**Hand-over after the visit to the coating-tool builder**

They need a high-vacuum pump under every process chamber: a turbomolecular pump, standing upright and backed by a roughing pump that they already own. They will take 300 a year.

What it has to do:
- Pump nitrogen at 600 L/s at the chamber port.
- Let nothing over 5 mm across fall into the blades. Their chambers shed flakes and the odd screw.
- Reach 1e-7 mbar with the backing line at 1 mbar, after a bake at 90 °C.
- Keep running when the backing pressure climbs to 40 mbar.
- Reach full speed within 10 minutes.
- Run round the clock. Yearly service is done with the pump in place; it comes back to us no sooner than every two years.
- Handle air, nitrogen and argon. Nothing corrosive.

What it has to fit:
- Chamber port above: ISO-K160. Backing line at the side: KF40.
- Tool frame below: four M8 screws from underneath, on a 200 mm circle.
- Height from frame to chamber: 440 mm at most. The frame adjusts upward.
- Floor space: 320 x 320 mm, with the electrical connector and a blanked outlet, without hoses and cables.
- Mass: 32 kg at most, for two people to lift.
- Cooling water: 90 L/h at up to 24 °C and 3 bar, through 10 mm tube to G1/4 ports. There is no moving air in the bay.
- Drive: our existing 48 V unit. It gives up to 350 W on three phases at up to 400 Hz, and reads three Hall signals and two thermistors. It has no other outputs.

On our side, we are a precision machining firm for vacuum equipment. This volume won't pay for casting dies or moulds.

---

**What 40 mbar does to a blade**

I start with speed of rotation. The drive stops at 400 Hz, so a two-pole motor gives 24,000 rpm. A rotor 180.6 mm across then runs at 227 m/s at its tips. That is about half the mean speed of a nitrogen molecule, which is enough for blades to work.

Blades alone won't do, though. At 40 mbar a molecule flies about 0.002 mm between collisions, and my blade gaps are about 1 mm. The last blade rows would only stir the gas. So I put a drag stage below them: a plain skirt, 160 mm across, running inside a sleeve with twelve spiral grooves, 6 mm wide and 0.8 mm deep. The grooves widen and deepen at the top, where the gas is thin.

With no leakage the grooves could hold 6µUL/h² = 6 x 1.8e-5 x 193 x 0.376 / 0.00115² ≈ 5,900 Pa, or 59 mbar. Leakage over the lands takes much of that. My estimate is 36 mbar with a warm rotor and 29 mbar with a cold one.

A tighter gap would help, but I can't have it. Of the 0.35 mm, spinning takes 0.11 mm. A rotor 85 K hotter than the sleeve takes 80 x 23.5e-6 x 85 = 0.16 mm. With parts of nominal size, play can take 0.07 mm and run-out 0.06 mm, which leaves room for 58 K at most. The tolerances on size can take nearly 0.1 mm more, so the parts must be measured and paired to keep that room.

Above the skirt stand six blade rows, all cut from one 7075 aluminium billet on a five-axis mill. The open upper rows give speed and the close lower ones compression. The skirt's hoop stress is ρv² = 2,810 x 195² ≈ 107 MPa. The hub, its screw holes and the blade roots must still be worked out, with the strength that 7075-T6 keeps after years at the rotor's heat.

The rotor is one piece, so the five stator discs between its rows must come in halves. The upper two discs are milled from 6061, 6 mm thick. The lower three are 0.8 mm 5052 sheet, laser cut and twisted to 17° in a simple press tool. I would like sheet throughout, but the upper rows want vanes at about 40°. The same 12.9 mm leaf at 40° stands over 8 mm high, and 8 mm is all the space between those rows.

**A rotor worn over its own motor**

The simple layout puts the rotor on top of a motor and bearing column. The skirt must then clear the column, which lifts the rotor by about 119 mm and makes the pump 510 mm tall. The limit is 440 mm. So I make the rotor a bell and push the column up inside it.

The motor runs in the backing vacuum. No shaft passes to air, so every seal to air is static.

Magnetic bearings would need outputs that the drive doesn't have. The grease in ball bearings can't be renewed with the pump in place, but oil can. I choose oil-fed hybrid ball bearings, 6005 above and 6003 below, with silicon nitride balls. The upper one locates the shaft. A spring loads the lower one with 4.4 N/mm x 16 mm = 70 N, and takes up thermal growth. Rubber rings round both bearings damp the run-up. I estimate critical speeds near 95, 245 and 740 Hz, so 400 Hz lies between two of them.

The shaft is 42CrMo4, hardened and ground. Its head has a steel rim with the rotor's 42 mm aluminium pilot inside it. Heat and speed both grow the aluminium more, so they tighten the fit. A pilot outside the steel would loosen. Six vented M5 screws draw the rotor home.

The motor is a bought frameless set, 48 V and 300 W, which gives 0.12 N·m. The rotating set has an inertia of about 0.011 kg·m², so run-up takes 0.011 x 2,513 / 0.12 ≈ 230 s before friction. A small board under the magnet carries the Hall sensors and one thermistor; the other sits in the winding.

**Oil up the shaft, and down by its own weight**

A tapered pickup on the shaft's foot dips 20 mm into the oil. Its bore widens upward, so spinning drives the oil up the hollow shaft to cross holes at both bearings. A slinger and a 0.5 mm labyrinth keep it from the blades. A conical shield sheds the upper bearing's oil away from the motor's air gap into a gutter, and two drillings return it to the sump. This works only upright, which is how the customer mounts it.

The sump is a turned aluminium cup that holds about 255 ml. Its drain plug, its sight glass and a filler in the base are all reached from the side.

**The base carries heat, gas and alignment**

Everything meets in the base. It is about 4 litres of metal: 32 kg in stainless steel, which is the whole allowance, or 11 kg in 6061 aluminium. Aluminium also conducts the motor's heat far better.

With no moving air in the bay, I rely on the water. Three straight 8 mm drillings make a U round the spindle, with no seal between water and vacuum. At 90 L/h, 300 W warms the water by 300 / (0.025 x 4,190) = 2.9 K.

The base is turned, milled and gun drilled. Its registers centre both the spindle and the drag sleeve, because the 0.35 mm gap depends on them. The exhaust room widens to a ring behind the outlet, so gas can leave from all round the skirt.

The casing is stainless 304, with a 2.5 mm barrel wall. Turned from solid it would start as a 54 kg billet and end at about 5 kg. I weld four turned rings instead, and finish turning after welding because the welds pull. The barrel's wall alone is thin to face a burst rotor, so a loose-fitting ring of the same steel, 2.5 mm thick and 81 mm high, doubles it. The ring slips over the neck once the outside is turned, and is tacked to the flange before the last cut inside. A 0.5 mm stainless screen lies under the inlet's centring ring. Its hexagons are 3.6 mm across flats and 4.2 mm across corners.

At 300 a year the remaining round pieces are turned from bar or tube. I buy the bearings, motor, sealed socket, O-rings, water fittings, plugs, sight glass, centring rings, clamp and screws.

**Building from the middle out**

1. The oil shield and motor stator go into the spindle housing. The shaft follows with its cap, slinger, upper bearing and locknut.
2. From below come the magnet, sleeve, bearing carrier with its board, spring and lower bearing. The pickup clamps magnet, sleeve and bearing to the shaft.
3. The spindle is screwed into the base and wired to the socket.
4. The drag sleeve and rotor go on, and the running set is balanced in two planes: the rotor's top face and a flange on the pickup.
5. Stator halves slide in from the sides, lowest first, with a nesting spacer ring over each disc. The stack stands on the drag sleeve's collar, which sets the blade gaps.
6. The casing comes down metal to metal, and squeezes a rubber ring on top of the stack.
7. Screen, inlet ring, oil cup and outlet stub finish it.

**Against the customer's list**

- Speed, 600 L/s: missed. I estimate 470 L/s, and 400 L/s with the screen. The port's 150 mm throat, the 102 mm hub and the six broad inlet blades limit it. The top rows need more and thinner blades on a slimmer hub; if the new sum still falls short, it takes a faster drive, which loads the rotor more and breaks the call for our existing 400 Hz unit.
- Debris over 5 mm across: met, at 4.2 mm over the corners of the openings. A slim screw can still pass endwise, so I must ask the tool builder which sizes come loose before I settle the openings.
- 1e-7 mbar after a 90 °C bake: to be tested. I estimate a nitrogen compression over 1e7 and a hydrogen compression of about 1e3.
- Backing pressure, 40 mbar: missed, at an estimated 36 mbar warm and 29 mbar cold. The drag stage also costs about 125 W in friction. Skirt and sleeve, now 121 mm long, must be at least 40 / 29 ≈ 1.38 times as long, which takes 46 of the 49 mm of height left. The 29 mbar must be measured before that length is set, and the critical speeds worked out again for the taller spindle.
- Run-up in 10 minutes: to be tested. With 125 W lost at full speed, and that torque throughout, it works out at 7 minutes. The longer skirt loses 1.38 x 125 = 173 W and brings the inertia to 0.013 kg·m², which makes it 11 minutes. If the friction torque grows in step with speed, it is 0.013 x 2,513² / 173 x ln(300 / 127) ≈ 410 s, or 7 minutes again, so the test must be run with that skirt. If it takes over 10 minutes, the rotor must be made lighter.
- Yearly service in place: met for the oil change. The drain is only 19 mm above the frame, so it needs a flat tray.
- Two years between returns: to be tested. Bearings are changed at our works, and the running set is balanced again.
- Air, nitrogen and argon: met for the materials; the rotor's heating under argon is to be tested. Bare aluminium and steel inside rule out corrosive gas.
- ISO-K160, KF40, G1/4 and the M8 frame screws: met, with flanges of 180 and 55 mm and four M8 threads on a 200 mm circle.
- Height: 391 mm over the inlet ring now, but 437 mm with the longer skirt. Whether that is long enough hangs on the measured backing pressure, and only 3 mm are left.
- Floor space: met, at 288 x 240 mm over the clamp's wing nut and the socket.
- Mass: 28.3 kg now, but open with the changes. Another 46 mm of base, spindle, sleeve and skirt, at about 78 g/mm, takes 3.6 of the 3.7 kg left. The oil, about 0.2 kg, isn't counted, so the pump must be lifted dry and filled in place. The steel ring round the barrel weighs 1.0 kg at 2.5 mm thick. At 3 mm it would weigh 1.2 kg and break the limit, and the burst test must show whether 2.5 mm is enough. If it isn't, the base must lose what the ring gains.
- Water: met for ports and flow, with a rise of 2.9 K. How hot the motor and bearings run on water at 24 °C is to be measured at full load.
- Drive: met for 48 V, 400 Hz and the sensors. For 300 W at the shaft from the drive's 350 W, the motor must be 86% efficient, which is to be checked with its maker.

One trade-off and some open points remain. The cup hangs 57 mm down between 65 mm legs, so it comes off only with the pump drained and lifted. With all play and run-out to one side, a rotor more than 58 K hotter than the drag sleeve can touch it, even with parts of nominal size. The thermistors sense only the winding and the board, so the rotor's temperature must be measured in tests. From these I set the drive's trip points, which stop the motor before the two touch; if neither thermistor follows the rotor, I lower the drive's current limit until the rotor stays cool enough, as there is no height left to make up for a wider gap. That slows the run-up: with the longer skirt and 240 W it takes at least 0.013 x 2,513² / 173 x ln(240 / 67) ≈ 605 s, just over the 10 minutes, so a limit that low also calls for the lighter rotor, and the run-up must be timed again at the limit I set. I haven't shown that the casing would hold a burst rotor; that needs a test before release. With the longer skirt the running set holds ½ x 0.013 x 2,513² ≈ 41 kJ: in that test the barrel and the steel ring round it must catch hub and blades, the base must hold the skirt and the legs must stand the jolt.

The model that follows doesn't have the longer skirt and the new blades yet. Both hold up its release, and so do the rotor's stresses, the burst test and the trip points.

design.py (build123d, millimetres) builds the pieces and their assembly, and ends with product, the parts list, where each made piece names the folder of its shop programs. Its other words: bodies: what moves as one, the first standing still; joins: how the copies of a body hold; joints: a tree, each at 0 in the pose drawn; after: joints that move first; holds_by: the pair that keeps a setting, or hand, or load; stops: copies that meet at the end of a range; order: each copy with the way it comes from, and how far; show: about six seconds of the product at work; comes_out: pulls right out; along: threaded on before the wire is fixed; yearly: how many are made in a year; spec: the ratings, loads, sizes and flows of such a product; harnesses: wires and cables with their ends, holds and runs, cut to length; fills: oil, gas, sand, potting or vacuum in a vessel, not drawn; tolerances: datums, sizes and fits that matter, by piece. Part 1 of 2:

FILE: design.py
"""Compound turbomolecular pump: DN160, 24,000 rpm, oil lubricated and water cooled."""
from collections import namedtuple
from itertools import accumulate
from math import dist, hypot, radians, sin, sqrt, tan

from build123d import *


Bolts = namedtuple("Bolts", "size length count radius start vented", defaults=[False])
Bearing = namedtuple("Bearing", "bore inner outer outside width ball")  # radii of both rings, width and ball diameter
Seal = namedtuple("Seal", "radius cord")  # an FKM O-ring: inside radius and cord
Row = namedtuple("Row", "hub height gap count sweep root tip")  # gap: to the next row; root, tip: blade widths
PITCH = {3: 0.5, 4: 0.7, 5: 0.8, 6: 1, 8: 1.25, 10: 1.5}
FINE = 1.5  # pitch of the shaft's threads
SQUEEZED, GLAND = 0.75, 1.4  # depth and width of a seal's room, in cords
FIT, SNUG = 0.03, 0.005  # radial play of a spigot, and on the shaft
REGISTER, RUN_OUT = 0.01, 0.03  # radial play of the spigots that centre the skirt in the drag stator, and run-out to them
EDGE, VENT_R = 0.5, 0.4  # broken edges; bore of the screws on the high-vacuum side

# Base. Its +x points to the foreline.
HEADING = 45
LEG_R, LEG_H, LEGS = 18, 65, Bolts(10, 16, 4, 100, 45)
ANCHOR, TOMMY_D, TOMMY_FACE = Bolts(8, 16, 1, 0, 0), 6, Plane((0, LEG_R, -12), z_dir=(0, 1, 0))
BASE_R, BASE_H, FIN_ROOT = 120, 175, 115
GROOVES = [(30, 10), *[(45 + 10 * k, 5) for k in range(7)], *[(115 + 15 * k, 10) for k in range(3)]]
ROOM_R, ROOM_FLOOR, GALLERY_R, GALLERY_FLOOR, GALLERY_TOP, DRAG_SEAT = 85.5, 57, 95, 58, 105, 161  # exhaust room
SPIGOT, WELL_R, WELL_H = 5, 48, 47
PORT_X, PORT_H, PORT_R, PAD_R = 110, 85, 19, 40
FLAT_X, FLAT_H, SOCKET_H, DUCT_R = 113, 60, 30, 11
WATER_X, WATER_Y, WATER_H, WATER_R, WATER_PAD_R = 96, 57, 23, 4, 12.5
PIPE_D, PIPE_PITCH, PIPE_CORE, PIPE_TAPPED, PIPE_DRILLED = 13.157, 1.337, 11.8, 11, 15  # G1/4, ISO 228
CUP_R, CUP_IN, CUP_H, CUP_FLOOR, CUP_RIM_R, RIM_T = 65, 56, 57, -53, 80, 8
LOBE_R, LOBE_TOP, LOBES = 22, -34, [Location(), *PolarLocations(33.5, 4).local_locations]
OIL_LEVEL, OUTLET_H, CUP_PAD_X, CUP_PAD_W, CUP_PAD_TOP = -21, CUP_FLOOR + 7, 64, 24, -10
FILL_X, FILL_H, FILL_R, FILL_L, DRAIN_X, DRAIN_D = 20, 37, 4, 70, -69, 5
PLATE_W, PLATE_T, PLATE_CORNER, SOCKET_W, SOCKET_T, SOCKET_TAIL = 56, 4, 2, 33, 2.5, 6

# Casing, with its inlet to ISO 1609, ISO-K160
FLANGE_T, COLLAR, BARREL_R, BARREL_IN, BARREL_H = 17, 3, 97.5, 95, 74
LEDGE, CEILING, SHOULDER_H, NECK_FOOT, NECK_H, NECK_R = 4, 8.5, 10, 14, 39, 82
BURST_IN, BURST_R, BURST_H = BARREL_R + 0.1, BARREL_R + 2.6, COLLAR + BARREL_H + LEDGE  # up to the neck's thick wall
THROAT_R, NECK_IN, NECK_LIP_R, NECK_LIP, MOUTH = 75, 79.5, 81, 2, 3
ISO_R, ISO_T, ISO_RECESS_R, ISO_RECESS, CLAW_IN, CLAW_OUT, CLAW_DEPTH = 90, 12, 76.5, 4.5, 82.5, 87.5, 2
WEB, LIP = 3.9, 2  # of both centring rings
SCREEN_T, SCREEN_R, MESH_R, MESH_PITCH, MESH_AF = 0.5, 76.2, 72, 4.4, 3.6  # webs of 0.8 for the laser
GRIP_AT, GRIP_R = (-13, 70), 6  # the plain patch by which the screen is lifted

# Foreline to ISO 2861, KF40
KF_R, KF_RECESS_R, KF_RECESS, KF_RIM, KF_SLOPE, STUB_R, STUB_L = 27.5, 20.6, 2.5, 3, tan(radians(15)), 22, 28
CLAMP_R, CLAMP_W, CLAMP_HINGE, CLAMP_PIVOT, LUG_END, LUG_H, FORK = 34, 17, (40, 0), (-41.5, -6.5), 49, 11, 6.4

# Rotor and stators
TIP_R, ROTOR_TOP, HUB_T, HOLLOW_R, HOLLOW_FLOOR_R, BELL_R, BELL_H = 90.3, 84, 14, 40, 24, 43, 19
SKIRT_R, SKIRT_IN, SKIRT_ROOT, SKIRT_END = 80, 75, -26, -132
ROWS = [Row(51, 33, 8, 6, 30, 12, 2), Row(51, 6, 8, 32, 6, 2.2, 1.4),  # steep rows for speed, flat ones for compression
        *[Row(55, 4, 6.5, 36, 8, 2.8, 2.4)] * 3, Row(55, 4, 4, 36, 8, 2.8, 2.4)]
*ROW_TOPS, SKIRT_TOP = accumulate((-row.height - row.gap for row in ROWS), initial=ROTOR_TOP)
ROTOR_ANGLE = 15
STATOR_R, STATOR_H, BLADE_GAP, STATOR_GAP, INNER_RIM, SPLIT = 93.1, 6, 1, 1.2, 3, 0.1
VANES, VANE_SWEEP, VANE_W = 16, 6, 1.7  # on a milled half
SHEET, LEAVES, FIRST_LEAF, LEAF_ARC, LEAF_TILT, SLIT, NECK_W = 0.8, 20, 2.4, 177, 17, 1, 1.2  # on a sheet half
SPACER_IN, SPACER_STEP, SPACER_R, NEST = 91, 93.3, 94.8, 1.5
VANE_RIM, LEAF_RIM = ROWS[0].hub + STATOR_GAP, ROWS[-1].hub + STATOR_GAP
LEAF_IN, LEAF_OUT = LEAF_RIM + INNER_RIM + SLIT, SPACER_IN - SLIT
SPINE = [(LEAF_IN - 2 * SLIT, 0), (LEAF_IN - SLIT + 0.1, 0), (LEAF_IN, LEAF_TILT), (LEAF_OUT, LEAF_TILT), (SPACER_IN - 0.1, 0), (SPACER_IN + SLIT, 0)]
UPPER_SPACER_H, LOWER_SPACER_H = ROW_TOPS[1] - ROW_TOPS[2] - STATOR_H, ROW_TOPS[2] - ROW_TOPS[3] - SHEET
DRAG_IN, DRAG_R, DRAG_END, DRAG_LEDGE = SKIRT_R + 0.35, 85, -100, 20.5  # spinning takes up 0.11 of the gap
STARTS, LEAD, CHANNEL_W, CHANNEL_DEPTH, CHANNEL_START = 12, 144, 6, 0.8, DRAG_END - 12
ENTRY_W, ENTRY_FROM, ENTRY_SLOPE = 8, 0.5, 0.3  # the channels are wider and deeper where the gas is thin
ENTRY_START = CHANNEL_START - (ENTRY_W - CHANNEL_W) / 2

# Spindle
UPPER, LOWER = Bearing(12.5, 16, 20, 23.5, 12, 6.35), Bearing(8.5, 11.4, 14.6, 17.5, 10, 4.76)  # 6005 and 6003
FLOAT, END_PLAY, DAMPER_CORD, DAMPER_W, DAMPER_DEPTH, DAMPER_OFF = 0.05, 0.05, 1.5, 2, 1.3, 2.5
HOUSING_R, UPPER_SEAT, HOUSING_TAIL, HOUSING_FOOT_R, HOUSING_FOOT, HOUSING_NECK_R = 46, 98, 6, 63, 10, 21
HOUSING_H = UPPER_SEAT + UPPER.width + END_PLAY  # the cap leaves the outer ring free on its dampers
MOTOR_R, MOTOR_IN, MOTOR_L, MOTOR_TOP, MAGNET_R, MAGNET_IN, MAGNET_L = 36, 20.5, 60, 69.5, 20, 10, 67
MOTOR_SEAT = MOTOR_R - 0.05  # the stator is shrunk in
SET_D, SET_L, SET_SPOT, SET_FACE = 5, 12, 2.5, Plane((HOUSING_R, 0, MOTOR_TOP - MOTOR_L / 2), z_dir=(1, 0, 0))
SHIELD_R, SHIELD_IN, SHIELD_RIM, SHIELD_FOOT, SHIELD_H = 33, 12, 3, 5, 15
GUTTER_AT, GUTTER_W, GUTTER_R, CHAMBER_TOP, RETURNS = MOTOR_TOP + SHIELD_FOOT, 6, 42, 93, Bolts(5, 88, 2, 41, 90)
PILOT_R, PILOT_L, HEAD_R, HEAD_T, COLLAR_R, SLINGER_IN, WAIST_R, TAIL_R = 21, 5, 24, 12, 15.5, 14.5, 11.3, 8
# The rotor's pilot sits inside the steel rim of the shaft's head, so that heat and speed tighten this light fit
HEAD_IN, HEAD_DISH, PILOT_ROOM = PILOT_R - 0.02, 11, 32
SLINGER_AT, UPPER_AT, WAIST_AT, MAGNET_AT, STEP_AT, LOWER_AT, SHAFT_END = -18, -25, -46, -62, -157, -163, -195  # down the shaft
UPPER_END, LOWER_END = UPPER_AT - UPPER.width + 2, LOWER_AT - LOWER.width - 6
SLEEVE_L = MAGNET_AT - MAGNET_L - LOWER_AT
# Ground seats (radius, from, to): the magnet slides on, the slinger is shrunk on
SHAFT_SEATS = [(LOWER.bore, LOWER_END, STEP_AT), (MAGNET_IN - SNUG, STEP_AT, MAGNET_AT), (UPPER.bore, UPPER_END, UPPER_AT),
               (SLINGER_IN + 0.02, UPPER_AT, SLINGER_AT)]
RELIEF_W, RELIEF_DEPTH = 3, 1.2
OIL_BORE, OIL_TOP, SPRAY_D, SPRAY_H = 7, -20, 2, 3
JETS = [(1.5, UPPER_AT + 2), (1, LOWER_AT + SPRAY_H)]  # bore and height; the lower jet is fine, so that oil rises past it
SLINGER_R, SLINGER_T, CAP_R, CAP_T, CAP_ROOM, LABYRINTH = 20, 3, 40, 12, 8, 0.5
TRAP_AT, TRAP_W, TRAP_R = 9, 2, 17.5
CARRIER_T, CARRIER_TOP, CARRIER_HUB_R, CARRIER_END, CARRIER_NECK_R, SPRING_SEAT = 6, 4, 23, -36, 13, -2
SPRING_R, SPRING_WIRE, SPRING_L, SPRING_FREE = 17, 2.5, 20, 36  # about 70 N of preload
WINDOW_R, WINDOW_W, WINDOW_ARC = 29, 11, 80
PICKUP_R, PICKUP_L, PICKUP_NUT, PICKUP_TIP_R, PICKUP_AF, PICKUP_FLATS = 11, 60, 27, 2.5, 19, (-26, -16)
PICKUP_PILOT, PICKUP_TAPPED, TRIM_R, TRIM_TOP, TRIM_T = 7, 25, 20, -7, 8
PICKUP_BORES = [(14.5, 28), (OIL_BORE, 44), (4.5, 53), (2.5, PICKUP_L)]  # the mouth meters the oil
BOARD_R, BOARD_IN, BOARD_T, BOARD_LIFT, HALL_R, PADS_ANGLE, LEADS_ANGLE, NOTCH_R = 34, 12, 1.6, 3, 16.5, 170, 210, 6
SIGNALS = ["HA", "HB", "HC", "+5V", "GND", "TEMP", "HA2", "HB2", "HC2"]

CASING_BOLTS, JACK_HOLES = Bolts(8, 30, 8, 110, 22.5), Bolts(6, FLANGE_T, 2, 110, 0)
BALANCE_HOLES = Bolts(4, 8, 6, 46, 0), Bolts(3, 8, 6, 46, 30)
TRIM_HOLES, ROTOR_JACK = Bolts(4, TRIM_T, 6, 15.5, 0), Bolts(8, HUB_T, 1, 0, 0)
PLATE_BOLTS, SOCKET_BOLTS = Bolts(4, 12, 4, hypot(22.5, 22.5), 45), Bolts(3, 6, 4, hypot(13, 13), 45)
STUB_BOLTS, CUP_BOLTS, DRAG_BOLTS = Bolts(5, 16, 4, 33, 45), Bolts(5, 16, 6, 74, 30), Bolts(3, 20, 6, 89, 15, True)
HOUSING_BOLTS, ROTOR_BOLTS = Bolts(6, 20, 6, 55, 30), Bolts(5, 20, 6, 16, 0, True)
CAP_BOLTS, CARRIER_BOLTS, BOARD_BOLTS = Bolts(4, 20, 4, 34, 45), Bolts(4, 14, 4, 41, 45), Bolts(3, 10, 2, 29, 90)
CLEAR = {3: 3.4, 4: 4.5, 5: 5.5, 6: 6.6, 8: 9}
TAPPED = {3: 7, 4: 10, 5: 10, 6: 12, 8: 16, 10: 19}  # depth of a blind thread
HEAD_SINK_D, HEAD_SINK, HEAD_TAPPED = 6.5, 6.5, 7.5

# Heights above the floor
JOINT_Z, DRAG_Z, HOUSING_Z = LEG_H + BASE_H, LEG_H + DRAG_SEAT, LEG_H + ROOM_FLOOR
BARREL_Z = JOINT_Z + FLANGE_T + COLLAR
SHOULDER_Z = BARREL_Z + BARREL_H
INLET_Z = SHOULDER_Z + NECK_H + ISO_T
CAP_Z, CARRIER_Z, MOTOR_Z = HOUSING_Z + HOUSING_H, HOUSING_Z - HOUSING_TAIL, HOUSING_Z + MOTOR_TOP - MOTOR_L
UPPER_Z, BOARD_Z = HOUSING_Z + UPPER_SEAT, CARRIER_Z + CARRIER_TOP + BOARD_LIFT
ROTOR_Z = UPPER_Z + UPPER.width - UPPER_AT
LOWER_Z = ROTOR_Z + LOWER_AT - LOWER.width
STAGE_Z = [ROTOR_Z + z + BLADE_GAP for z in ROW_TOPS[1:]]  # undersides of the stators' rims
DRAG_TOP = STAGE_Z[-1] - DRAG_Z  # the drag stator's collar carries the lowest rim, and so the whole stack
STACK_ROOM = 2  # for the rubber ring, between the top spacer and the casing's ledge
TOP_SPACER_H = SHOULDER_Z + LEDGE - STACK_ROOM - STAGE_Z[0] - STATOR_H
UPPER_DAMPERS = [UPPER_Z + UPPER.width / 2 + side * DAMPER_OFF for side in (-1, 1)]
LOWER_DAMPERS = [LOWER_Z + LOWER.width / 2 + side * DAMPER_OFF for side in (-1, 1)]

SEALS = {"Inlet seal": Seal(81.25, 5.3), "Casing seal": Seal(BARREL_R, 3), "Stack ring": Seal(SPACER_IN + 1, 2.5),
         "Cup seal": Seal(CUP_R, 3), "Stub seal": Seal(STUB_R, 3), "Foreline seal": Seal(21, 5),
         "Plate seal": Seal(12.5, 2.5), "Socket seal": Seal(9, 2),
         "Upper damper": Seal(UPPER.outside, DAMPER_CORD), "Lower damper": Seal(LOWER.outside, DAMPER_CORD)}

# Side faces of the base, z outward
PORT_FACE = Plane((PORT_X, 0, PORT_H), (0, 1, 0), (1, 0, 0))
SOCKET_FACE = Plane((-FLAT_X, 0, SOCKET_H), (0, -1, 0), (-1, 0, 0))
WATER_FACES = [Plane((-WATER_X, side * WATER_Y, WATER_H), (0, -1, 0), (-1, 0, 0)) for side in (1, -1)]
PLUG_FACE = Plane((WATER_Y, WATER_X, WATER_H), (-1, 0, 0), (0, 1, 0))
FILL_FACE = Plane((FILL_X, PORT_X, FILL_H), (-1, 0, 0), (0, 1, 0))
WATER_L = WATER_X + WATER_Y + WATER_R
GLASS_FACE, OUTLET_FACE = Plane((-CUP_PAD_X, 0, OIL_LEVEL), z_dir=(-1, 0, 0)), Plane((CUP_PAD_X, 0, OUTLET_H), z_dir=(1, 0, 0))


def turned(*corners, arc=360):
    """Revolves a section about z. A corner is (r, z), or (r, z, chamfer or fillet, size)."""
    with BuildSketch(Plane.XZ) as section:
        Polygon(*[corner[:2] for corner in corners], align=None)
        for r, z, ease, size in (corner for corner in corners if len(corner) == 4):
            ease(section.vertices().sort_by_distance((r, z, 0))[0], size)
    revolve(section.sketch, Axis.Z, arc)


def ring(inside, outside, low, high):
    turned((inside, low), (outside, low), (outside, high), (inside, high))


def circle_of(bolts):
    return PolarLocations(bolts.radius, bolts.count, bolts.start).local_locations


def sink(face, radius, depth, places=(Location(),)):
    """Round holes into a face."""
    with BuildSketch(face) as holes, Locations(*places):
        Circle(radius)
    extrude(holes.sketch, -depth, mode=Mode.SUBTRACT)


def clear(face, bolts, depth):
    sink(face, CLEAR[bolts.size] / 2, depth, circle_of(bolts))


def tap(face, bolts, depth=None):
    """Blind threads, drilled three pitches deeper."""
    depth, pitch = depth or TAPPED[bolts.size], PITCH[bolts.size]
    sink(face, bolts.size / 2, depth, circle_of(bolts))
    sink(face, round(bolts.size - pitch, 1) / 2, depth + 3 * pitch, circle_of(bolts))


def hexagon(z, across, length, mode=Mode.ADD):
    with BuildSketch(top(z)) as flats:
        RegularPolygon(across / 2, 6, major_radius=False)
    extrude(flats.sketch, length, mode=mode)


def top(z):
    return Plane.XY.offset(z)


def under(z):
    return Plane((0, 0, z), (1, 0, 0), (0, 0, -1))


def gland(name):
    """Outer radius and depth of a seal's room."""
    radius, cord = SEALS[name]
    return radius + GLAND * cord, SQUEEZED * cord


def kf_back(r):
    """Thickness of a KF flange at a radius."""
    return KF_RIM + (KF_R - r) * KF_SLOPE


def relief(r, z):
    """Corners of a thread's relief that ends upward at z."""
    return (r, z - RELIEF_W), (r - RELIEF_DEPTH, z - RELIEF_W), (r - RELIEF_DEPTH, z)


def make_base_blank():
    (seal_r, seal_depth), (cup_r, cup_depth), recess = gland("Casing seal"), gland("Cup seal"), SPIGOT + EDGE
    with BuildPart() as base:
        turned((cup_r, 0), (BASE_R, 0, chamfer, 1), (BASE_R, BASE_H, chamfer, EDGE), (seal_r, BASE_H),
               (seal_r, BASE_H - seal_depth), (BARREL_R, BASE_H - seal_depth), (BARREL_R, BASE_H - recess),
               (SPACER_R, BASE_H - recess), (SPACER_R, DRAG_SEAT), (ROOM_R, DRAG_SEAT, chamfer, EDGE),
               (ROOM_R, GALLERY_TOP), (GALLERY_R, GALLERY_TOP), (GALLERY_R, GALLERY_FLOOR), (ROOM_R, GALLERY_FLOOR),
               (ROOM_R, ROOM_FLOOR), (HOUSING_R, ROOM_FLOOR, chamfer, EDGE), (HOUSING_R, WELL_H),
               (WELL_R, WELL_H), (WELL_R, recess), (CUP_R, recess), (CUP_R, cup_depth), (cup_r, cup_depth))
    return base.part


def make_base():
    with BuildPart() as base:
        add(make_base_blank())
        with BuildSketch(Plane.XZ):
            for low, width in GROOVES:
                with Locations((FIN_ROOT, low)):
                    Rectangle(BASE_R - FIN_ROOT, width, align=Align.MIN)
        revolve(axis=Axis.Z, mode=Mode.SUBTRACT)
        # socket flat and wire duct
        with Locations((-FLAT_X, 0, 0)):
            Box(BASE_R, BASE_R, FLAT_H, align=(Align.MAX, Align.CENTER, Align.MIN), mode=Mode.SUBTRACT)
        sink(SOCKET_FACE, DUCT_R, FLAT_X)
        # foreline pad, seal room, spigot seat and bore
        sink(PORT_FACE.offset(BASE_R - PORT_X), PAD_R, BASE_R - PORT_X)
        for radius, depth in gland("Stub seal"), (STUB_R, SPIGOT + EDGE), (PORT_R, PORT_X):
            sink(PORT_FACE, radius, depth)
        # three drillings lead the water round the spindle; oil is filled through a fourth
        for face, *drilling in *[(face, WATER_R, WATER_L) for face in (*WATER_FACES, PLUG_FACE)], (FILL_FACE, FILL_R, FILL_L):
            sink(face.offset(BASE_R - WATER_X), WATER_PAD_R, BASE_R - WATER_X)
            for radius, depth in (PIPE_D / 2, PIPE_TAPPED), (PIPE_CORE / 2, PIPE_DRILLED), drilling:
                sink(face, radius, depth)
        # the sump is pumped out through this hole, and stray oil runs back through it
        sink(top(ROOM_FLOOR), DRAIN_D / 2, ROOM_FLOOR - SOCKET_H, [(DRAIN_X, 0)])
        tap(top(BASE_H), CASING_BOLTS)
        tap(top(DRAG_SEAT), DRAG_BOLTS)
        tap(top(ROOM_FLOOR), HOUSING_BOLTS)
        tap(under(0), CUP_BOLTS)
        tap(under(0), LEGS)
        tap(SOCKET_FACE, PLATE_BOLTS)
        tap(PORT_FACE, STUB_BOLTS)
    return base.part


def make_leg():
    """It is tightened by a tommy bar, and bolted down by the thread in its sole."""
    stud = LEGS.size / 2
    with BuildPart() as leg:
        turned((0, -LEG_H), (LEG_R, -LEG_H, chamfer, 1), (LEG_R, 0, chamfer, EDGE), (stud - RELIEF_DEPTH, 0),
               (stud - RELIEF_DEPTH, RELIEF_W), (stud, RELIEF_W), (stud, LEGS.length, chamfer, 1), (0, LEGS.length))
        tap(under(-LEG_H), ANCHOR)
        sink(TOMMY_FACE, TOMMY_D / 2, 2 * LEG_R)
    return leg.part


def make_oil_cup():
    """The webs between its lobes keep the oil from swirling away from the pickup."""
    with BuildPart() as cup:
        turned((0, -CUP_H), (CUP_R, -CUP_H, fillet, 3), (CUP_R, -RIM_T, fillet, 1), (CUP_RIM_R, -RIM_T, chamfer, EDGE),
               (CUP_RIM_R, 0, chamfer, EDGE), (CUP_R - FIT, 0), (CUP_R - FIT, SPIGOT, chamfer, EDGE), (CUP_IN, SPIGOT),
               (CUP_IN, LOBE_TOP), (0, LOBE_TOP))
        sink(top(0), LOBE_R, -CUP_FLOOR, LOBES)
        # flats and ports for the sight glass and the drain plug
        with Locations(top(CUP_PAD_TOP)), PolarLocations(CUP_PAD_X, 2):
            Box(CUP_PAD_W, CUP_PAD_W, CUP_H, align=(Align.MIN, Align.CENTER, Align.MAX), mode=Mode.SUBTRACT)
        for face in GLASS_FACE, OUTLET_FACE:
            sink(face, PIPE_D / 2, PIPE_DRILLED)
        clear(top(0), CUP_BOLTS, RIM_T)
    return cup.part


def make_foreline_stub():
    with BuildPart() as stub:
        turned((PORT_R, -SPIGOT), (STUB_R - FIT, -SPIGOT, chamfer, EDGE), (STUB_R - FIT, 0), (PAD_R - 1, 0, chamfer, EDGE),
               (PAD_R - 1, RIM_T, chamfer, EDGE), (STUB_R, RIM_T), (STUB_R, STUB_L - kf_back(STUB_R)),
               (KF_R, STUB_L - KF_RIM), (KF_R, STUB_L), (KF_RECESS_R, STUB_L), (KF_RECESS_R, STUB_L - KF_RECESS),
               (PORT_R, STUB_L - KF_RECESS))
        clear(top(RIM_T), STUB_BOLTS, RIM_T)
    return stub.part


def make_socket_plate():
    groove_r, groove_depth = gland("Plate seal")
    with BuildPart() as plate:
        with BuildSketch():
            RectangleRounded(PLATE_W, PLATE_W, PLATE_CORNER)
            Circle(SEALS["Socket seal"].radius, mode=Mode.SUBTRACT)
        extrude(amount=PLATE_T)
        with BuildSketch():
            Circle(groove_r)
            Circle(SEALS["Plate seal"].radius, mode=Mode.SUBTRACT)
        extrude(amount=groove_depth, mode=Mode.SUBTRACT)
        sink(top(PLATE_T), *gland("Socket seal"))
        sink(top(PLATE_T), SOCKET_BOLTS.size / 2, PLATE_T, circle_of(SOCKET_BOLTS))
        with Locations(*circle_of(PLATE_BOLTS)), Locations(top(PLATE_T)):
            CounterSinkHole(CLEAR[PLATE_BOLTS.size] / 2, CLEAR[PLATE_BOLTS.size], counter_sink_angle=90)
    return plate.part


def make_casing_flange():
    with BuildPart() as flange:
        turned((BARREL_IN, -SPIGOT, chamfer, EDGE), (BARREL_R - FIT, -SPIGOT, chamfer, EDGE), (BARREL_R - FIT, 0),
               (BASE_R, 0, chamfer, EDGE), (BASE_R, FLANGE_T, fillet, 2), (BARREL_R, FLANGE_T, fillet, 1),
               (BARREL_R, FLANGE_T + COLLAR), (BARREL_IN, FLANGE_T + COLLAR))
        clear(top(FLANGE_T), CASING_BOLTS, FLANGE_T)
        sink(top(FLANGE_T), JACK_HOLES.size / 2, FLANGE_T, circle_of(JACK_HOLES))
    return flange.part


def make_casing_barrel():
    with BuildPart() as barrel:
        ring(BARREL_IN, BARREL_R, 0, BARREL_H)
    return barrel.part


def make_casing_neck():
    with BuildPart() as neck:
        turned((BARREL_IN, 0), (BARREL_R, 0), (BARREL_R, SHOULDER_H, fillet, 1), (NECK_R, NECK_FOOT, fillet, 1),
               (NECK_R, NECK_H), (NECK_LIP_R - FIT, NECK_H), (NECK_LIP_R - FIT, NECK_H + NECK_LIP, chamfer, EDGE),
               (NECK_IN, NECK_H + NECK_LIP), (NECK_IN, CEILING, chamfer, MOUTH), (SPACER_IN + EDGE, CEILING),
               (SPACER_IN + EDGE, LEDGE), (BARREL_IN, LEDGE))
    return neck.part


def make_inlet_flange():
    with BuildPart() as flange:
        turned((NECK_LIP_R, -ISO_T, chamfer, EDGE), (CLAW_IN, -ISO_T), (CLAW_IN, CLAW_DEPTH - ISO_T),
               (CLAW_OUT, CLAW_DEPTH - ISO_T), (CLAW_OUT, -ISO_T), (ISO_R, -ISO_T, fillet, 1), (ISO_R, 0, fillet, 1),
               (ISO_RECESS_R, 0), (ISO_RECESS_R, -ISO_RECESS), (THROAT_R, -ISO_RECESS), (THROAT_R, NECK_LIP - ISO_T),
               (NECK_LIP_R, NECK_LIP - ISO_T))
    return flange.part


def make_burst_ring():
    """Backs the barrel if the rotor bursts; it is tacked to the casing's flange, and its chamfer clears the fillet there."""
    with BuildPart() as burst:
        turned((BURST_IN, 0, chamfer, 1.2), (BURST_R, 0), (BURST_R, BURST_H, chamfer, EDGE), (BURST_IN, BURST_H, chamfer, EDGE))
    return burst.part


def mesh_cells():
    steps = range(-30, 31)
    cells = [((i + j % 2 / 2) * MESH_PITCH, j * MESH_PITCH * sqrt(3) / 2) for j in steps for i in steps]
    return [cell for cell in cells if hypot(*cell) < MESH_R and dist(cell, GRIP_AT) > GRIP_R]


def make_screen():
    with BuildSketch() as cell:
        RegularPolygon(MESH_AF / 2, 6, major_radius=False, rotation=30)
    with BuildPart() as screen:
        extrude(Face(Wire.make_circle(SCREEN_R), [Pos(*spot) * cell.wire() for spot in mesh_cells()]), SCREEN_T, clean=False)
    return screen.part


def blade(inner, outer, root, tip, height, sweep):
    """A blade that hangs from z = 0 and winds through sweep degrees, so it is steepest at its root."""
    with BuildSketch() as edge:
        Polygon((inner, -root / 2), (outer, -tip / 2), (outer, tip / 2), (inner, root / 2), align=None)
    return Solid.extrude_linear_with_rotation(edge.face(), (0, 0, 0), (0, 0, -height), -sweep)


def make_rotor_hub():
    steps = [(row.hub, ROW_TOPS[2]) for row in ROWS[1:3]]
    with BuildPart() as hub:
        turned((HOLLOW_R, ROTOR_TOP), (ROWS[0].hub, ROTOR_TOP), *steps, (ROWS[-1].hub, SKIRT_TOP), (SKIRT_R, SKIRT_TOP),
               (SKIRT_R, SKIRT_END, chamfer, EDGE), (SKIRT_IN, SKIRT_END, chamfer, EDGE),
               (SKIRT_IN, SKIRT_ROOT, fillet, 8), (BELL_R, -BELL_H, fillet, 5), (BELL_R, 0, fillet, 6),
               (PILOT_ROOM, 0), (PILOT_ROOM, PILOT_L + EDGE), (PILOT_R, PILOT_L + EDGE), (PILOT_R, 0, chamfer, EDGE),
               (0, 0), (0, HUB_T), (HOLLOW_FLOOR_R, HUB_T))
    return hub.part


def make_rotor():
    """Turns clockwise, seen from the inlet."""
    blades = []
    for row, z in zip(ROWS, ROW_TOPS):
        blades += PolarLocations(0, row.count) * (Pos(Z=z) * blade(row.hub - 1, TIP_R, row.root, row.tip, row.height, row.sweep))
    with BuildPart() as rotor:
        add(make_rotor_hub())
        clear(top(HUB_T), ROTOR_BOLTS, HUB_T)
        sink(top(HUB_T), ROTOR_JACK.size / 2, HUB_T)  # a screw in this thread jacks it off the shaft
        for holes in BALANCE_HOLES:
            tap(top(ROTOR_TOP), holes, holes.length)
        add(blades, clean=False)
    return rotor.part


def make_milled_stator():
    """Half a disc; its vanes slope against the rotor's blades."""
    one = blade(VANE_RIM + INNER_RIM - 1, SPACER_IN + 1, VANE_W, VANE_W, STATOR_H, -VANE_SWEEP)
    with BuildPart() as half:
        ring(VANE_RIM, VANE_RIM + INNER_RIM, 0, STATOR_H)
        ring(SPACER_IN, STATOR_R, 0, STATOR_H)
        split(bisect_by=Plane.ZX.offset(SPLIT))
        with Locations(top(STATOR_H)), PolarLocations(0, VANES, 90 / VANES + VANE_SWEEP / 2, 180):
            add(one)
    return half.part


def leaf_outline():
    """A blade of the sheet stator before it is twisted about x, where its necks lie."""
    inner, outer = (r * sin(radians(LEAF_ARC / LEAVES)) - SLIT - NECK_W / 2 for r in (LEAF_IN, LEAF_OUT))
    return [(LEAF_IN, -NECK_W / 2), (LEAF_OUT, -NECK_W / 2), (LEAF_OUT, NECK_W / 2), (sqrt(LEAF_OUT ** 2 - outer ** 2), outer), (LEAF_IN, inner)]


def leaf_frame(grow=0):
    """Both rims of a sheet stator, and the spokes at its ends."""
    with BuildSketch() as frame:
        Circle(STATOR_R + grow)
        Circle(SPACER_IN - grow, mode=Mode.SUBTRACT)
        Rectangle(2 * SPACER_IN + 1, 2 * (SPLIT + NECK_W + grow))
        Circle(LEAF_RIM + INNER_RIM + grow)
        Circle(LEAF_RIM - grow, mode=Mode.SUBTRACT)
        split(bisect_by=Plane.ZX.offset(SPLIT - grow))
    return frame.sketch


def make_sheet_stator():
    """Half a disc; each blade is twisted on two narrow necks."""
    with BuildPart() as leaf:
        for x, tilt in SPINE:
            with BuildSketch(Plane.YZ.offset(x)):
                Rectangle(NECK_W, SHEET, rotation=tilt)
        loft(ruled=True)
        with BuildSketch(Plane.XY.rotated((LEAF_TILT, 0, 0))):
            Polygon(*leaf_outline(), align=None)
        extrude(amount=SHEET / 2, both=True)
    with BuildPart() as half:
        extrude(leaf_frame(), SHEET)
        with Locations(top(SHEET / 2)), PolarLocations(0, LEAVES, FIRST_LEAF, LEAF_ARC):
            add(leaf.part)
    return half.part


def make_spacer(height, rim):
    """Stands on a stator's rim; its skirt passes that rim and centres on the ring below."""
    with BuildPart() as spacer:
        turned((SPACER_IN, 0), (SPACER_STEP, 0), (SPACER_STEP, -rim - NEST), (SPACER_R, -rim - NEST),
               (SPACER_R, height - NEST - EDGE), (SPACER_STEP - FIT, height - NEST - EDGE), (SPACER_STEP - FIT, height),
               (SPACER_IN, height))
    return spacer.part


def make_top_spacer():
    """Carries the rubber ring through which the casing presses the stack."""
    seat = SEALS["Stack ring"].radius
    with BuildPart() as spacer:
        turned((SPACER_IN, 0), (SPACER_STEP, 0), (SPACER_STEP, -STATOR_H - NEST), (SPACER_R, -STATOR_H - NEST),
               (SPACER_R, TOP_SPACER_H), (seat, TOP_SPACER_H), (seat, TOP_SPACER_H + NEST), (SPACER_IN, TOP_SPACER_H + NEST))
    return spacer.part


def make_drag_sleeve():
    with BuildPart() as sleeve:
        turned((DRAG_IN, DRAG_END), (DRAG_R, DRAG_END, chamfer, EDGE), (DRAG_R, 0), (SPACER_R - REGISTER, 0, chamfer, EDGE),
               (SPACER_R - REGISTER, DRAG_TOP - NEST - EDGE), (SPACER_STEP - FIT, DRAG_TOP - NEST - EDGE),
               (SPACER_STEP - FIT, DRAG_TOP), (SPACER_IN, DRAG_TOP), (SPACER_IN, DRAG_LEDGE), (DRAG_IN, DRAG_LEDGE))
    return sleeve.part


def entry_root(z):
    """Radius of a channel's floor where its lower flank is at z."""
    return DRAG_IN + ENTRY_SLOPE * (z - ENTRY_FROM)


def make_drag_stator():
    """Right-hand spiral channels, down which the skirt drags the gas."""
    with BuildPart() as channel:
        with BuildLine():
            Helix(LEAD, LEAD, DRAG_IN, center=(0, 0, CHANNEL_START))
        with BuildSketch(Plane.XZ), Locations((DRAG_IN - 1, CHANNEL_START)):
            Rectangle(CHANNEL_DEPTH + 1, CHANNEL_W, align=Align.MIN)
        sweep(is_frenet=True)
    with BuildPart() as entry:
        for z in range(-2, 23, 3):
            with BuildSketch(Plane.XZ.rotated((0, 0, 360 * (z - ENTRY_START) / LEAD))), Locations((DRAG_IN - 2, z)):
                Rectangle(entry_root(z) - DRAG_IN + 2, ENTRY_W, align=Align.MIN)
        loft()
    with BuildPart() as stator:
        add(make_drag_sleeve())
        with PolarLocations(0, STARTS):
            add(entry.part, mode=Mode.SUBTRACT)
            add(channel.part, mode=Mode.SUBTRACT)
        clear(top(DRAG_LEDGE), DRAG_BOLTS, DRAG_LEDGE)
        sink(top(DRAG_TOP), HEAD_SINK_D / 2, DRAG_TOP - DRAG_LEDGE + HEAD_SINK, circle_of(DRAG_BOLTS))
    return stator.part


def damped_seat(bearing, heights):
    """Corners, going down, of a bearing seat with a groove for each damping ring."""
    seat, root = bearing.outside + FLOAT, bearing.outside + DAMPER_DEPTH
    return [(r, z + side * DAMPER_W / 2) for z in reversed(heights) for r, side in ((seat, 1), (root, 1), (root, -1), (seat, -1))]


def make_spindle_housing():
    """The upper bearing's oil gathers in the gutter, and two drillings return it past the motor."""
    seat = UPPER.outside + FLOAT
    with BuildPart() as housing:
        turned((MOTOR_SEAT, -HOUSING_TAIL, chamfer, EDGE), (HOUSING_R - REGISTER, -HOUSING_TAIL, chamfer, EDGE),
               (HOUSING_R - REGISTER, 0), (HOUSING_FOOT_R, 0, chamfer, EDGE), (HOUSING_FOOT_R, HOUSING_FOOT, chamfer, EDGE),
               (HOUSING_R, HOUSING_FOOT, fillet, 2), (HOUSING_R, HOUSING_H, chamfer, 1), (seat, HOUSING_H, chamfer, EDGE),
               *damped_seat(UPPER, [z - HOUSING_Z for z in UPPER_DAMPERS]), (seat, UPPER_SEAT), (HOUSING_NECK_R, UPPER_SEAT),
               (HOUSING_NECK_R, CHAMBER_TOP), (SHIELD_R, CHAMBER_TOP), (SHIELD_R, GUTTER_AT + GUTTER_W),
               (GUTTER_R, GUTTER_AT + GUTTER_W), (GUTTER_R, GUTTER_AT), (SHIELD_R, GUTTER_AT),
               (SHIELD_R, MOTOR_TOP + SHIELD_RIM), (MOTOR_SEAT, MOTOR_TOP + SHIELD_RIM))
        clear(under(-HOUSING_TAIL), RETURNS, RETURNS.length)
        clear(top(HOUSING_FOOT), HOUSING_BOLTS, HOUSING_FOOT)
        tap(top(HOUSING_H), CAP_BOLTS)
        tap(under(-HOUSING_TAIL), CARRIER_BOLTS)
        sink(SET_FACE, SET_D / 2, HOUSING_R)
    return housing.part


def make_oil_shield():
    """A roof over the motor's air gap; it sheds the oil into the gutter."""
    with BuildPart() as shield:
        turned((HOUSING_NECK_R, 0), (MOTOR_SEAT - EDGE, 0), (MOTOR_SEAT - EDGE, SHIELD_RIM), (SHIELD_R - FIT, SHIELD_RIM),
               (SHIELD_R - FIT, SHIELD_FOOT), (SHIELD_IN + 1, SHIELD_H), (SHIELD_IN, SHIELD_H), (SHIELD_IN, SHIELD_FOOT),
               (HOUSING_NECK_R, SHIELD_FOOT))
    return shield.part


def make_bearing_cap():
    """Retains the upper bearing; its grooved bore is the labyrinth."""
    bore = COLLAR_R + LABYRINTH
    with BuildPart() as cap:
        turned((HOUSING_NECK_R, 0), (CAP_R, 0, chamfer, EDGE), (CAP_R, CAP_T, chamfer, EDGE), (bore, CAP_T),
               (bore, TRAP_AT + TRAP_W), (TRAP_R, TRAP_AT + TRAP_W), (TRAP_R, TRAP_AT), (bore, TRAP_AT), (bore, CAP_ROOM),
               (HOUSING_NECK_R, CAP_ROOM))
        clear(top(CAP_T), CAP_BOLTS, CAP_T)
    return cap.part


def make_bearing_carrier():
    """The lower bearing slides in it; its windows pass the leads and drain the oil."""
    seat = LOWER.outside + FLOAT
    with BuildPart() as carrier:
        turned((seat, CARRIER_END, chamfer, EDGE), (CARRIER_HUB_R, CARRIER_END, chamfer, EDGE), (CARRIER_HUB_R, -CARRIER_T),
               (HOUSING_R - EDGE, -CARRIER_T, chamfer, EDGE), (HOUSING_R - EDGE, 0), (MOTOR_SEAT - REGISTER, 0),
               (MOTOR_SEAT - REGISTER, CARRIER_TOP, chamfer, EDGE), (CARRIER_NECK_R, CARRIER_TOP), (CARRIER_NECK_R, SPRING_SEAT),
               (seat, SPRING_SEAT), *damped_seat(LOWER, [z - CARRIER_Z for z in LOWER_DAMPERS]))
        with BuildSketch(top(CARRIER_TOP)):
            for middle in 0, 180:
                with BuildLine(mode=Mode.PRIVATE):
                    arc = CenterArc((0, 0), WINDOW_R, middle - WINDOW_ARC / 2, WINDOW_ARC)
                SlotArc(arc, WINDOW_W)
        extrude(amount=-CARRIER_TOP - CARRIER_T, mode=Mode.SUBTRACT)
        clear(top(0), CARRIER_BOLTS, CARRIER_T)
        clear(top(0), RETURNS, CARRIER_T)
        sink(top(CARRIER_TOP), BOARD_BOLTS.size / 2, CARRIER_TOP + CARRIER_T, circle_of(BOARD_BOLTS))
    return carrier.part


def make_shaft(stock=0):
    """stock: what is left on the seats for grinding."""
    lower, magnet, upper, slinger = (seat[0] + stock for seat in SHAFT_SEATS)
    lead_in = chamfer, EDGE + stock
    with BuildPart() as shaft:
        turned((0, SHAFT_END), (TAIL_R, SHAFT_END, chamfer, 1), *relief(TAIL_R, LOWER_END), (lower, LOWER_END, *lead_in),
               (lower, STEP_AT), (magnet, STEP_AT, *lead_in), (magnet, MAGNET_AT), (WAIST_R, MAGNET_AT), (WAIST_R, WAIST_AT),
               (UPPER.bore, WAIST_AT + RELIEF_DEPTH), *relief(UPPER.bore, UPPER_END), (upper, UPPER_END, *lead_in), (upper, UPPER_AT),
               (slinger, UPPER_AT, *lead_in), (slinger, SLINGER_AT), (COLLAR_R, SLINGER_AT), (COLLAR_R, -HEAD_T, fillet, 0.8),
               (HEAD_R, -HEAD_T, chamfer, EDGE), (HEAD_R, PILOT_L, chamfer, EDGE), (HEAD_IN - stock, PILOT_L, *lead_in),
               (HEAD_IN - stock, stock), (HEAD_DISH, stock), (HEAD_DISH, -EDGE), (0, -EDGE))
        tap(top(0), ROTOR_BOLTS, HEAD_TAPPED)
        sink(under(SHAFT_END), OIL_BORE / 2, OIL_TOP - SHAFT_END)
        for d, z in JETS:
            sink(Plane((HEAD_R, 0, z), z_dir=(1, 0, 0)), d / 2, HEAD_R)
    return shaft.part


def make_slinger(stock=0):
    bore = SLINGER_IN - stock
    with BuildPart() as slinger:
        turned((bore, -SLINGER_T), (UPPER.inner, -SLINGER_T), (SLINGER_R, -1), (SLINGER_R, 0), (bore, 0, chamfer, 0.3 + stock))
    return slinger.part


def make_shaft_sleeve(stock=0):
    """Clamps the magnet's hub against its shoulder, and passes the lower jet's oil."""
    with BuildPart() as sleeve:
        ring(MAGNET_IN - stock, WAIST_R, -stock, SLEEVE_L + stock)
        sink(Plane((WAIST_R, 0, SPRAY_H), z_dir=(1, 0, 0)), SPRAY_D / 2, 2 * WAIST_R)
    return sleeve.part


def make_oil_pickup():
    """Locks the lower bearing, sleeve and magnet, and centres on the bearing's seat. Its flange is the lower
    balancing plane. Its bore widens upward, so that spinning lifts the oil."""
    low, high = PICKUP_FLATS
    with BuildPart() as pickup:
        turned((0, -PICKUP_L), (PICKUP_TIP_R, -PICKUP_L), (PICKUP_R, -PICKUP_NUT), (PICKUP_R, 0, chamfer, EDGE), (0, 0))
        ring(0, TRIM_R, TRIM_TOP - TRIM_T, TRIM_TOP)
        sink(top(TRIM_TOP), TRIM_HOLES.size / 2, TRIM_T, circle_of(TRIM_HOLES))
        sink(top(0), LOWER.bore + SNUG, PICKUP_PILOT)
        sink(top(0), TAIL_R, PICKUP_TAPPED)
        for d, depth in PICKUP_BORES:
            sink(top(0), d / 2, depth)
        with Locations(top(low)), PolarLocations(PICKUP_AF / 2, 2):
            Box(PICKUP_R, 2 * PICKUP_R, high - low, align=(Align.MIN, Align.CENTER, Align.MIN), mode=Mode.SUBTRACT)
    return pickup.part


def make_hall_board():
    with BuildPart() as board:
        ring(BOARD_IN, BOARD_R, 0, BOARD_T)
        sink(top(BOARD_T), 1.6, BOARD_T, circle_of(BOARD_BOLTS))
        sink(top(BOARD_T), NOTCH_R, BOARD_T, [Rot(Z=LEADS_ANGLE) * Pos(BOARD_R - 2, 0)])
    return board.part


def make_preload_spring():
    with BuildPart() as spring:
        ring(SPRING_R - SPRING_WIRE, SPRING_R, 0, SPRING_L)
    return spring.part


# Bought parts

def make_tube(inside, outside, length):
    with BuildPart() as tube:
        turned(*[(r, z, chamfer, 0.3) for r, z in ((inside, 0), (outside, 0), (outside, length), (inside, length))])
    return tube.part


def make_inner_ring(bearing):
    with BuildPart() as inner:
        add(make_tube(bearing.bore, bearing.inner, bearing.width))
        with Locations(top(bearing.width / 2)):
            Torus((bearing.inner + bearing.outer) / 2, bearing.ball / 2 + FIT, mode=Mode.SUBTRACT)  # raceway
    return inner.part


def make_outer_ring(bearing):
    """The row of balls is drawn as part of it"""
    with BuildPart() as outer:
        ring(bearing.outer, bearing.outside, 0, bearing.width)
        with Locations(top(bearing.width / 2)):
            Torus((bearing.inner + bearing.outer) / 2, bearing.ball / 2)
    return outer.part


def make_seal(name):
    radius, cord = SEALS[name]
    with BuildPart() as seal:
        Torus(radius + cord / 2, cord / 2)
    return seal.part


def make_centring_ring(name, inside, outside, lower_lip):
    radius, cord = SEALS[name]
    web = radius + cord / 6
    with BuildPart() as centring:
        ring(inside, outside, -WEB / 2 - lower_lip, WEB / 2 + LIP)
        ring(inside, web, -WEB / 2, WEB / 2)
        add(make_seal(name), mode=Mode.SUBTRACT)
    return centring.part


def make_cap_screw(bolts):
    d, (head, key) = bolts.size, {3: (5.5, 2.5), 4: (7, 3), 5: (8.5, 4), 6: (10, 5), 8: (13, 6)}[bolts.size]
    with BuildPart() as screw:
        turned((0, -bolts.length), (d / 2, -bolts.length, chamfer, d / 10), (d / 2, 0), (head / 2, 0), (head / 2, d, fillet, d / 10), (0, d))
        hexagon(d, key, -0.55 * d, Mode.SUBTRACT)
        if bolts.vented:
            sink(top(d), VENT_R, d + bolts.length)
    return screw.part


def make_plate_screw():
    with BuildPart() as screw:
        turned((0, -PLATE_BOLTS.length), (2, -PLATE_BOLTS.length, chamfer, 0.4), (2, -2.5), (4.5, 0), (0, 0))
        hexagon(0, 2.5, -1.8, Mode.SUBTRACT)
    return screw.part


def make_socket_screw():
    with BuildPart() as screw:
        turned((0, -SOCKET_BOLTS.length), (1.5, -SOCKET_BOLTS.length, chamfer, 0.3), (1.5, 0), (2.85, 0), (2.85, 1.65, fillet, 1.4), (0, 1.65))
        hexagon(1.65, 2, -1, Mode.SUBTRACT)
    return screw.part


def make_set_screw(d, length, vent=0):
    with BuildPart() as screw:
        turned((vent, -length), (d / 2, -length, chamfer, EDGE), (d / 2, 0), (vent, 0))
        hexagon(0, d / 2, -2, Mode.SUBTRACT)
    return screw.part


def make_locknut():
    with BuildPart() as nut:
        turned((UPPER.bore, -7), (19, -7), (19, -2), (UPPER.inner, 0), (UPPER.bore, 0))
        with PolarLocations(19, 4):
            Box(4, 5, 14, mode=Mode.SUBTRACT)
    return nut.part


def make_motor_stator():
    """Potted in its sleeve. The keyway times it to the Hall sensors as it slides in past the set screw, which then seats in the spot."""
    with BuildPart() as stator:
        add(make_tube(MOTOR_IN, MOTOR_R, MOTOR_L))
        with Locations((MOTOR_R, 0, MOTOR_L / 2)):
            Box(2, SET_D + 0.2, MOTOR_L, mode=Mode.SUBTRACT)
        sink(Plane((MOTOR_R, 0, MOTOR_L / 2), z_dir=(1, 0, 0)), SET_D / 2 + FIT, SET_SPOT)
    return stator.part


SOCKET_PINS = [*PolarLocations(2.2, 3, 90).local_locations, *PolarLocations(6.5, 11, 90).local_locations]


def make_socket():
    with BuildPart() as socket:
        with BuildSketch():
            RectangleRounded(SOCKET_W, SOCKET_W, 3.5)
        extrude(amount=SOCKET_T)
        tail = SEALS["Socket seal"].radius - 0.1
        turned((0, -SOCKET_TAIL), (tail, -SOCKET_TAIL), (tail, 0), (11.5, 0), (11.5, 7), (12, 7), (12, 14, chamfer, EDGE), (10, 14), (10, 6), (0, 6))
        with BuildSketch(top(6)), Locations(*SOCKET_PINS):
            Circle(0.7)
        extrude(amount=7)
        with Locations((0, 10, 9.5)):
            Box(2, 2, 7)  # key
        clear(top(SOCKET_T), SOCKET_BOLTS, SOCKET_T)
    return socket.part


def make_water_fitting():
    with BuildPart() as fitting:
        hexagon(0, 17, 8)
        sink(top(8), 8, 8)
        turned((WATER_R, -8), (PIPE_D / 2, -8), (PIPE_D / 2, 0), (8.2, 0), (8.2, 11), (6.5, 11), (6.5, 7), (7, 7), (7, 5), (WATER_R, 5))
    return fitting.part


def make_release_collar():
    with BuildPart() as collar:
        turned((5, 5), (6.5, 5), (7, 7), (6.5, 7), (6.5, 11), (7.5, 11), (7.5, 15), (9.5, 15), (9.5, 17.5, fillet, 1), (5, 17.5, chamfer, EDGE))
    return collar.part


def make_screw_plug():
    with BuildPart() as plug:
        turned((0, -8), (PIPE_D / 2, -8), (PIPE_D / 2, 0), (9, 0), (9, 4, chamfer, EDGE), (0, 4))
        hexagon(4, 6, -5, Mode.SUBTRACT)
    return plug.part


def make_sight_glass():
    """Its window is drawn as part of it"""
    with BuildPart() as glass:
        hexagon(0, 17, 6)
        ring(5, PIPE_D / 2, -8, 0)
        sink(top(6), 5, 2)
    return glass.part


def make_blank():
    with BuildPart() as blank:
        turned((0, KF_RECESS), (KF_RECESS_R, KF_RECESS), (KF_RECESS_R, 0), (KF_R, 0), (KF_R, KF_RIM),
               (STUB_R, kf_back(STUB_R)), (STUB_R, 6), (0, 6))
    return blank.part


def make_clamp_jaw(side):
    """side: 1 for the upper jaw, whose tongue lies in the fork of the lower one, -1."""
    flank = [(24, CLAMP_W / 2), (24, WEB / 2 + kf_back(24)), (29.75, WEB / 2 + kf_back(29.75))]
    with BuildPart() as jaw:
        turned((CLAMP_R, CLAMP_W / 2, fillet, 1), *flank, *[(r, -z) for r, z in reversed(flank)], (CLAMP_R, -CLAMP_W / 2, fillet, 1))
        with BuildSketch(), Locations((-LUG_END, 0), (CLAMP_R - 3, 0)):
            Rectangle(LUG_END - CLAMP_R + 3, 2 * LUG_H, align=(Align.MIN, Align.CENTER))
        extrude(amount=CLAMP_W / 2, both=True)
        split(bisect_by=Plane((0, side * 1.5, 0), z_dir=(0, side, 0)))
        with Locations((-CLAMP_R - 1, 0)):
            Box(LUG_END, LUG_END, FORK, align=(Align.MAX, Align.CENTER, Align.CENTER), mode=Mode.SUBTRACT)
        with Locations((CLAMP_R, 0)):
            Box(LUG_END, LUG_END, CLAMP_W, align=(Align.MIN, Align.CENTER, Align.CENTER), mode=Mode.SUBTRACT)
        cheeks = [(0.2 - FORK / 2, FORK - 0.4)] if side > 0 else [(z, (CLAMP_W - FORK) / 2) for z in (-CLAMP_W / 2, FORK / 2)]
        for z, thickness in cheeks:
            with BuildSketch(top(z)):
                Polygon((CLAMP_R - 1, side * 2), CLAMP_HINGE, (CLAMP_HINGE[0] + 3, side * 3), (CLAMP_R - 1, side * LUG_H), align=None)
                with Locations(CLAMP_HINGE):
                    Circle(4.5)
            extrude(amount=thickness, dir=(0, 0, 1))
        sink(top(CLAMP_W / 2), 2.05 if side > 0 else 2, CLAMP_W, [CLAMP_HINGE] if side > 0 else [CLAMP_HINGE, CLAMP_PIVOT])
    return jaw.part


def make_clamp_pin():
    with BuildPart() as pin:
        Cylinder(2, CLAMP_W)
    return pin.part


def make_swing_bolt():
    with BuildPart() as bolt:
        turned((0, 0), (3, 0), (3, 36, chamfer, EDGE), (0, 36))
        Cylinder(4.5, 6.1, rotation=(90, 0, 0))
        Cylinder(2.05, 6.1, rotation=(90, 0, 0), mode=Mode.SUBTRACT)
    return bolt.part


def make_wing_nut():
    with BuildPart() as nut:
        turned((0, 0), (6.5, 0), (5, 9, fillet, 1), (0, 9))
        with BuildSketch(Plane.XZ):
            for side in 1, -1:
                with Locations((side * 10, 12)):
                    Ellipse(10, 4.5, rotation=side * 52)
        extrude(amount=1.3, both=True)
        sink(top(9), 3, 9)
    return nut.part


def level(z, turn=0):
    return Location((0, 0, z), (0, 0, HEADING + turn))


BASE = level(LEG_H)
STUB, PLATE, PLUG = (BASE * face.location for face in (PORT_FACE, SOCKET_FACE, PLUG_FACE))
FITTINGS = [BASE * face.location for face in WATER_FACES]
SOCKET, CLAMP = PLATE * Pos(Z=PLATE_T), STUB * Pos(Z=STUB_L + WEB / 2)
SWING = CLAMP * Pos(*CLAMP_PIVOT) * Rot(X=-90)
ROTOR = Location((0, 0, ROTOR_Z), (0, 0, ROTOR_ANGLE))
# The running set is trimmed in two planes, which decides the number and places of these screws
WEIGHTS = [ROTOR * Pos(BALANCE_HOLES[0].radius, 0, ROTOR_TOP - 2), level(LOWER_Z) * under(TRIM_TOP - TRIM_T + 2).location * Pos(TRIM_HOLES.radius, 0)]


def screws(place, bolts, screw=None):
    screw = screw or make_cap_screw(bolts)
    return [place * spot * screw for spot in circle_of(bolts)]


def seated(name, side=-1):
    """A seal in its room, below or above the joint's face; it is drawn unsqueezed"""
    return Pos(Z=side * gland(name)[1] / 2) * make_seal(name)


def halves(half, heights):
    return [level(z, turn) * half for z in heights for turn in (0, 180)]

if __name__ == "__main__":
    assembly = Compound(children=[
        BASE * make_base(),  # Base-1
        *screws(BASE, LEGS, make_leg()),  # Leg
        BASE * make_oil_cup(),  # Oil cup-1
        BASE * seated("Cup seal", 1),  # Cup seal-1
        *screws(BASE * under(-RIM_T).location, CUP_BOLTS),  # Cup screw
        *[place * make_water_fitting() for place in FITTINGS],  # Water fitting
        *[place * make_release_collar() for place in FITTINGS],  # Release collar
        PLUG * make_screw_plug(),  # Water plug-1
        BASE * FILL_FACE.location * make_screw_plug(),  # Oil plug-1
        BASE * OUTLET_FACE.location * make_screw_plug(),  # Oil plug-2
        BASE * GLASS_FACE.location * make_sight_glass(),  # Sight glass-1
        PLATE * make_socket_plate(),  # Socket plate-1
        PLATE * seated("Plate seal", 1),  # Plate seal-1
        *screws(SOCKET, PLATE_BOLTS, make_plate_screw()),  # Plate screw
        SOCKET * make_socket(),  # Socket-1
        SOCKET * seated("Socket seal"),  # Socket seal-1
        *screws(SOCKET * Pos(Z=SOCKET_T), SOCKET_BOLTS, make_socket_screw()),  # Socket screw
        STUB * make_foreline_stub(),  # Foreline stub-1
        STUB * seated("Stub seal"),  # Stub seal-1
        *screws(STUB * Pos(Z=RIM_T), STUB_BOLTS),  # Stub screw
        CLAMP * make_centring_ring("Foreline seal", PORT_R, 20.5, LIP),  # Foreline ring-1
        CLAMP * make_seal("Foreline seal"),  # Foreline seal-1
        CLAMP * Pos(Z=WEB / 2) * make_blank(),  # Blank-1
        CLAMP * make_clamp_jaw(1),  # Upper jaw-1
        CLAMP * make_clamp_jaw(-1),  # Lower jaw-1
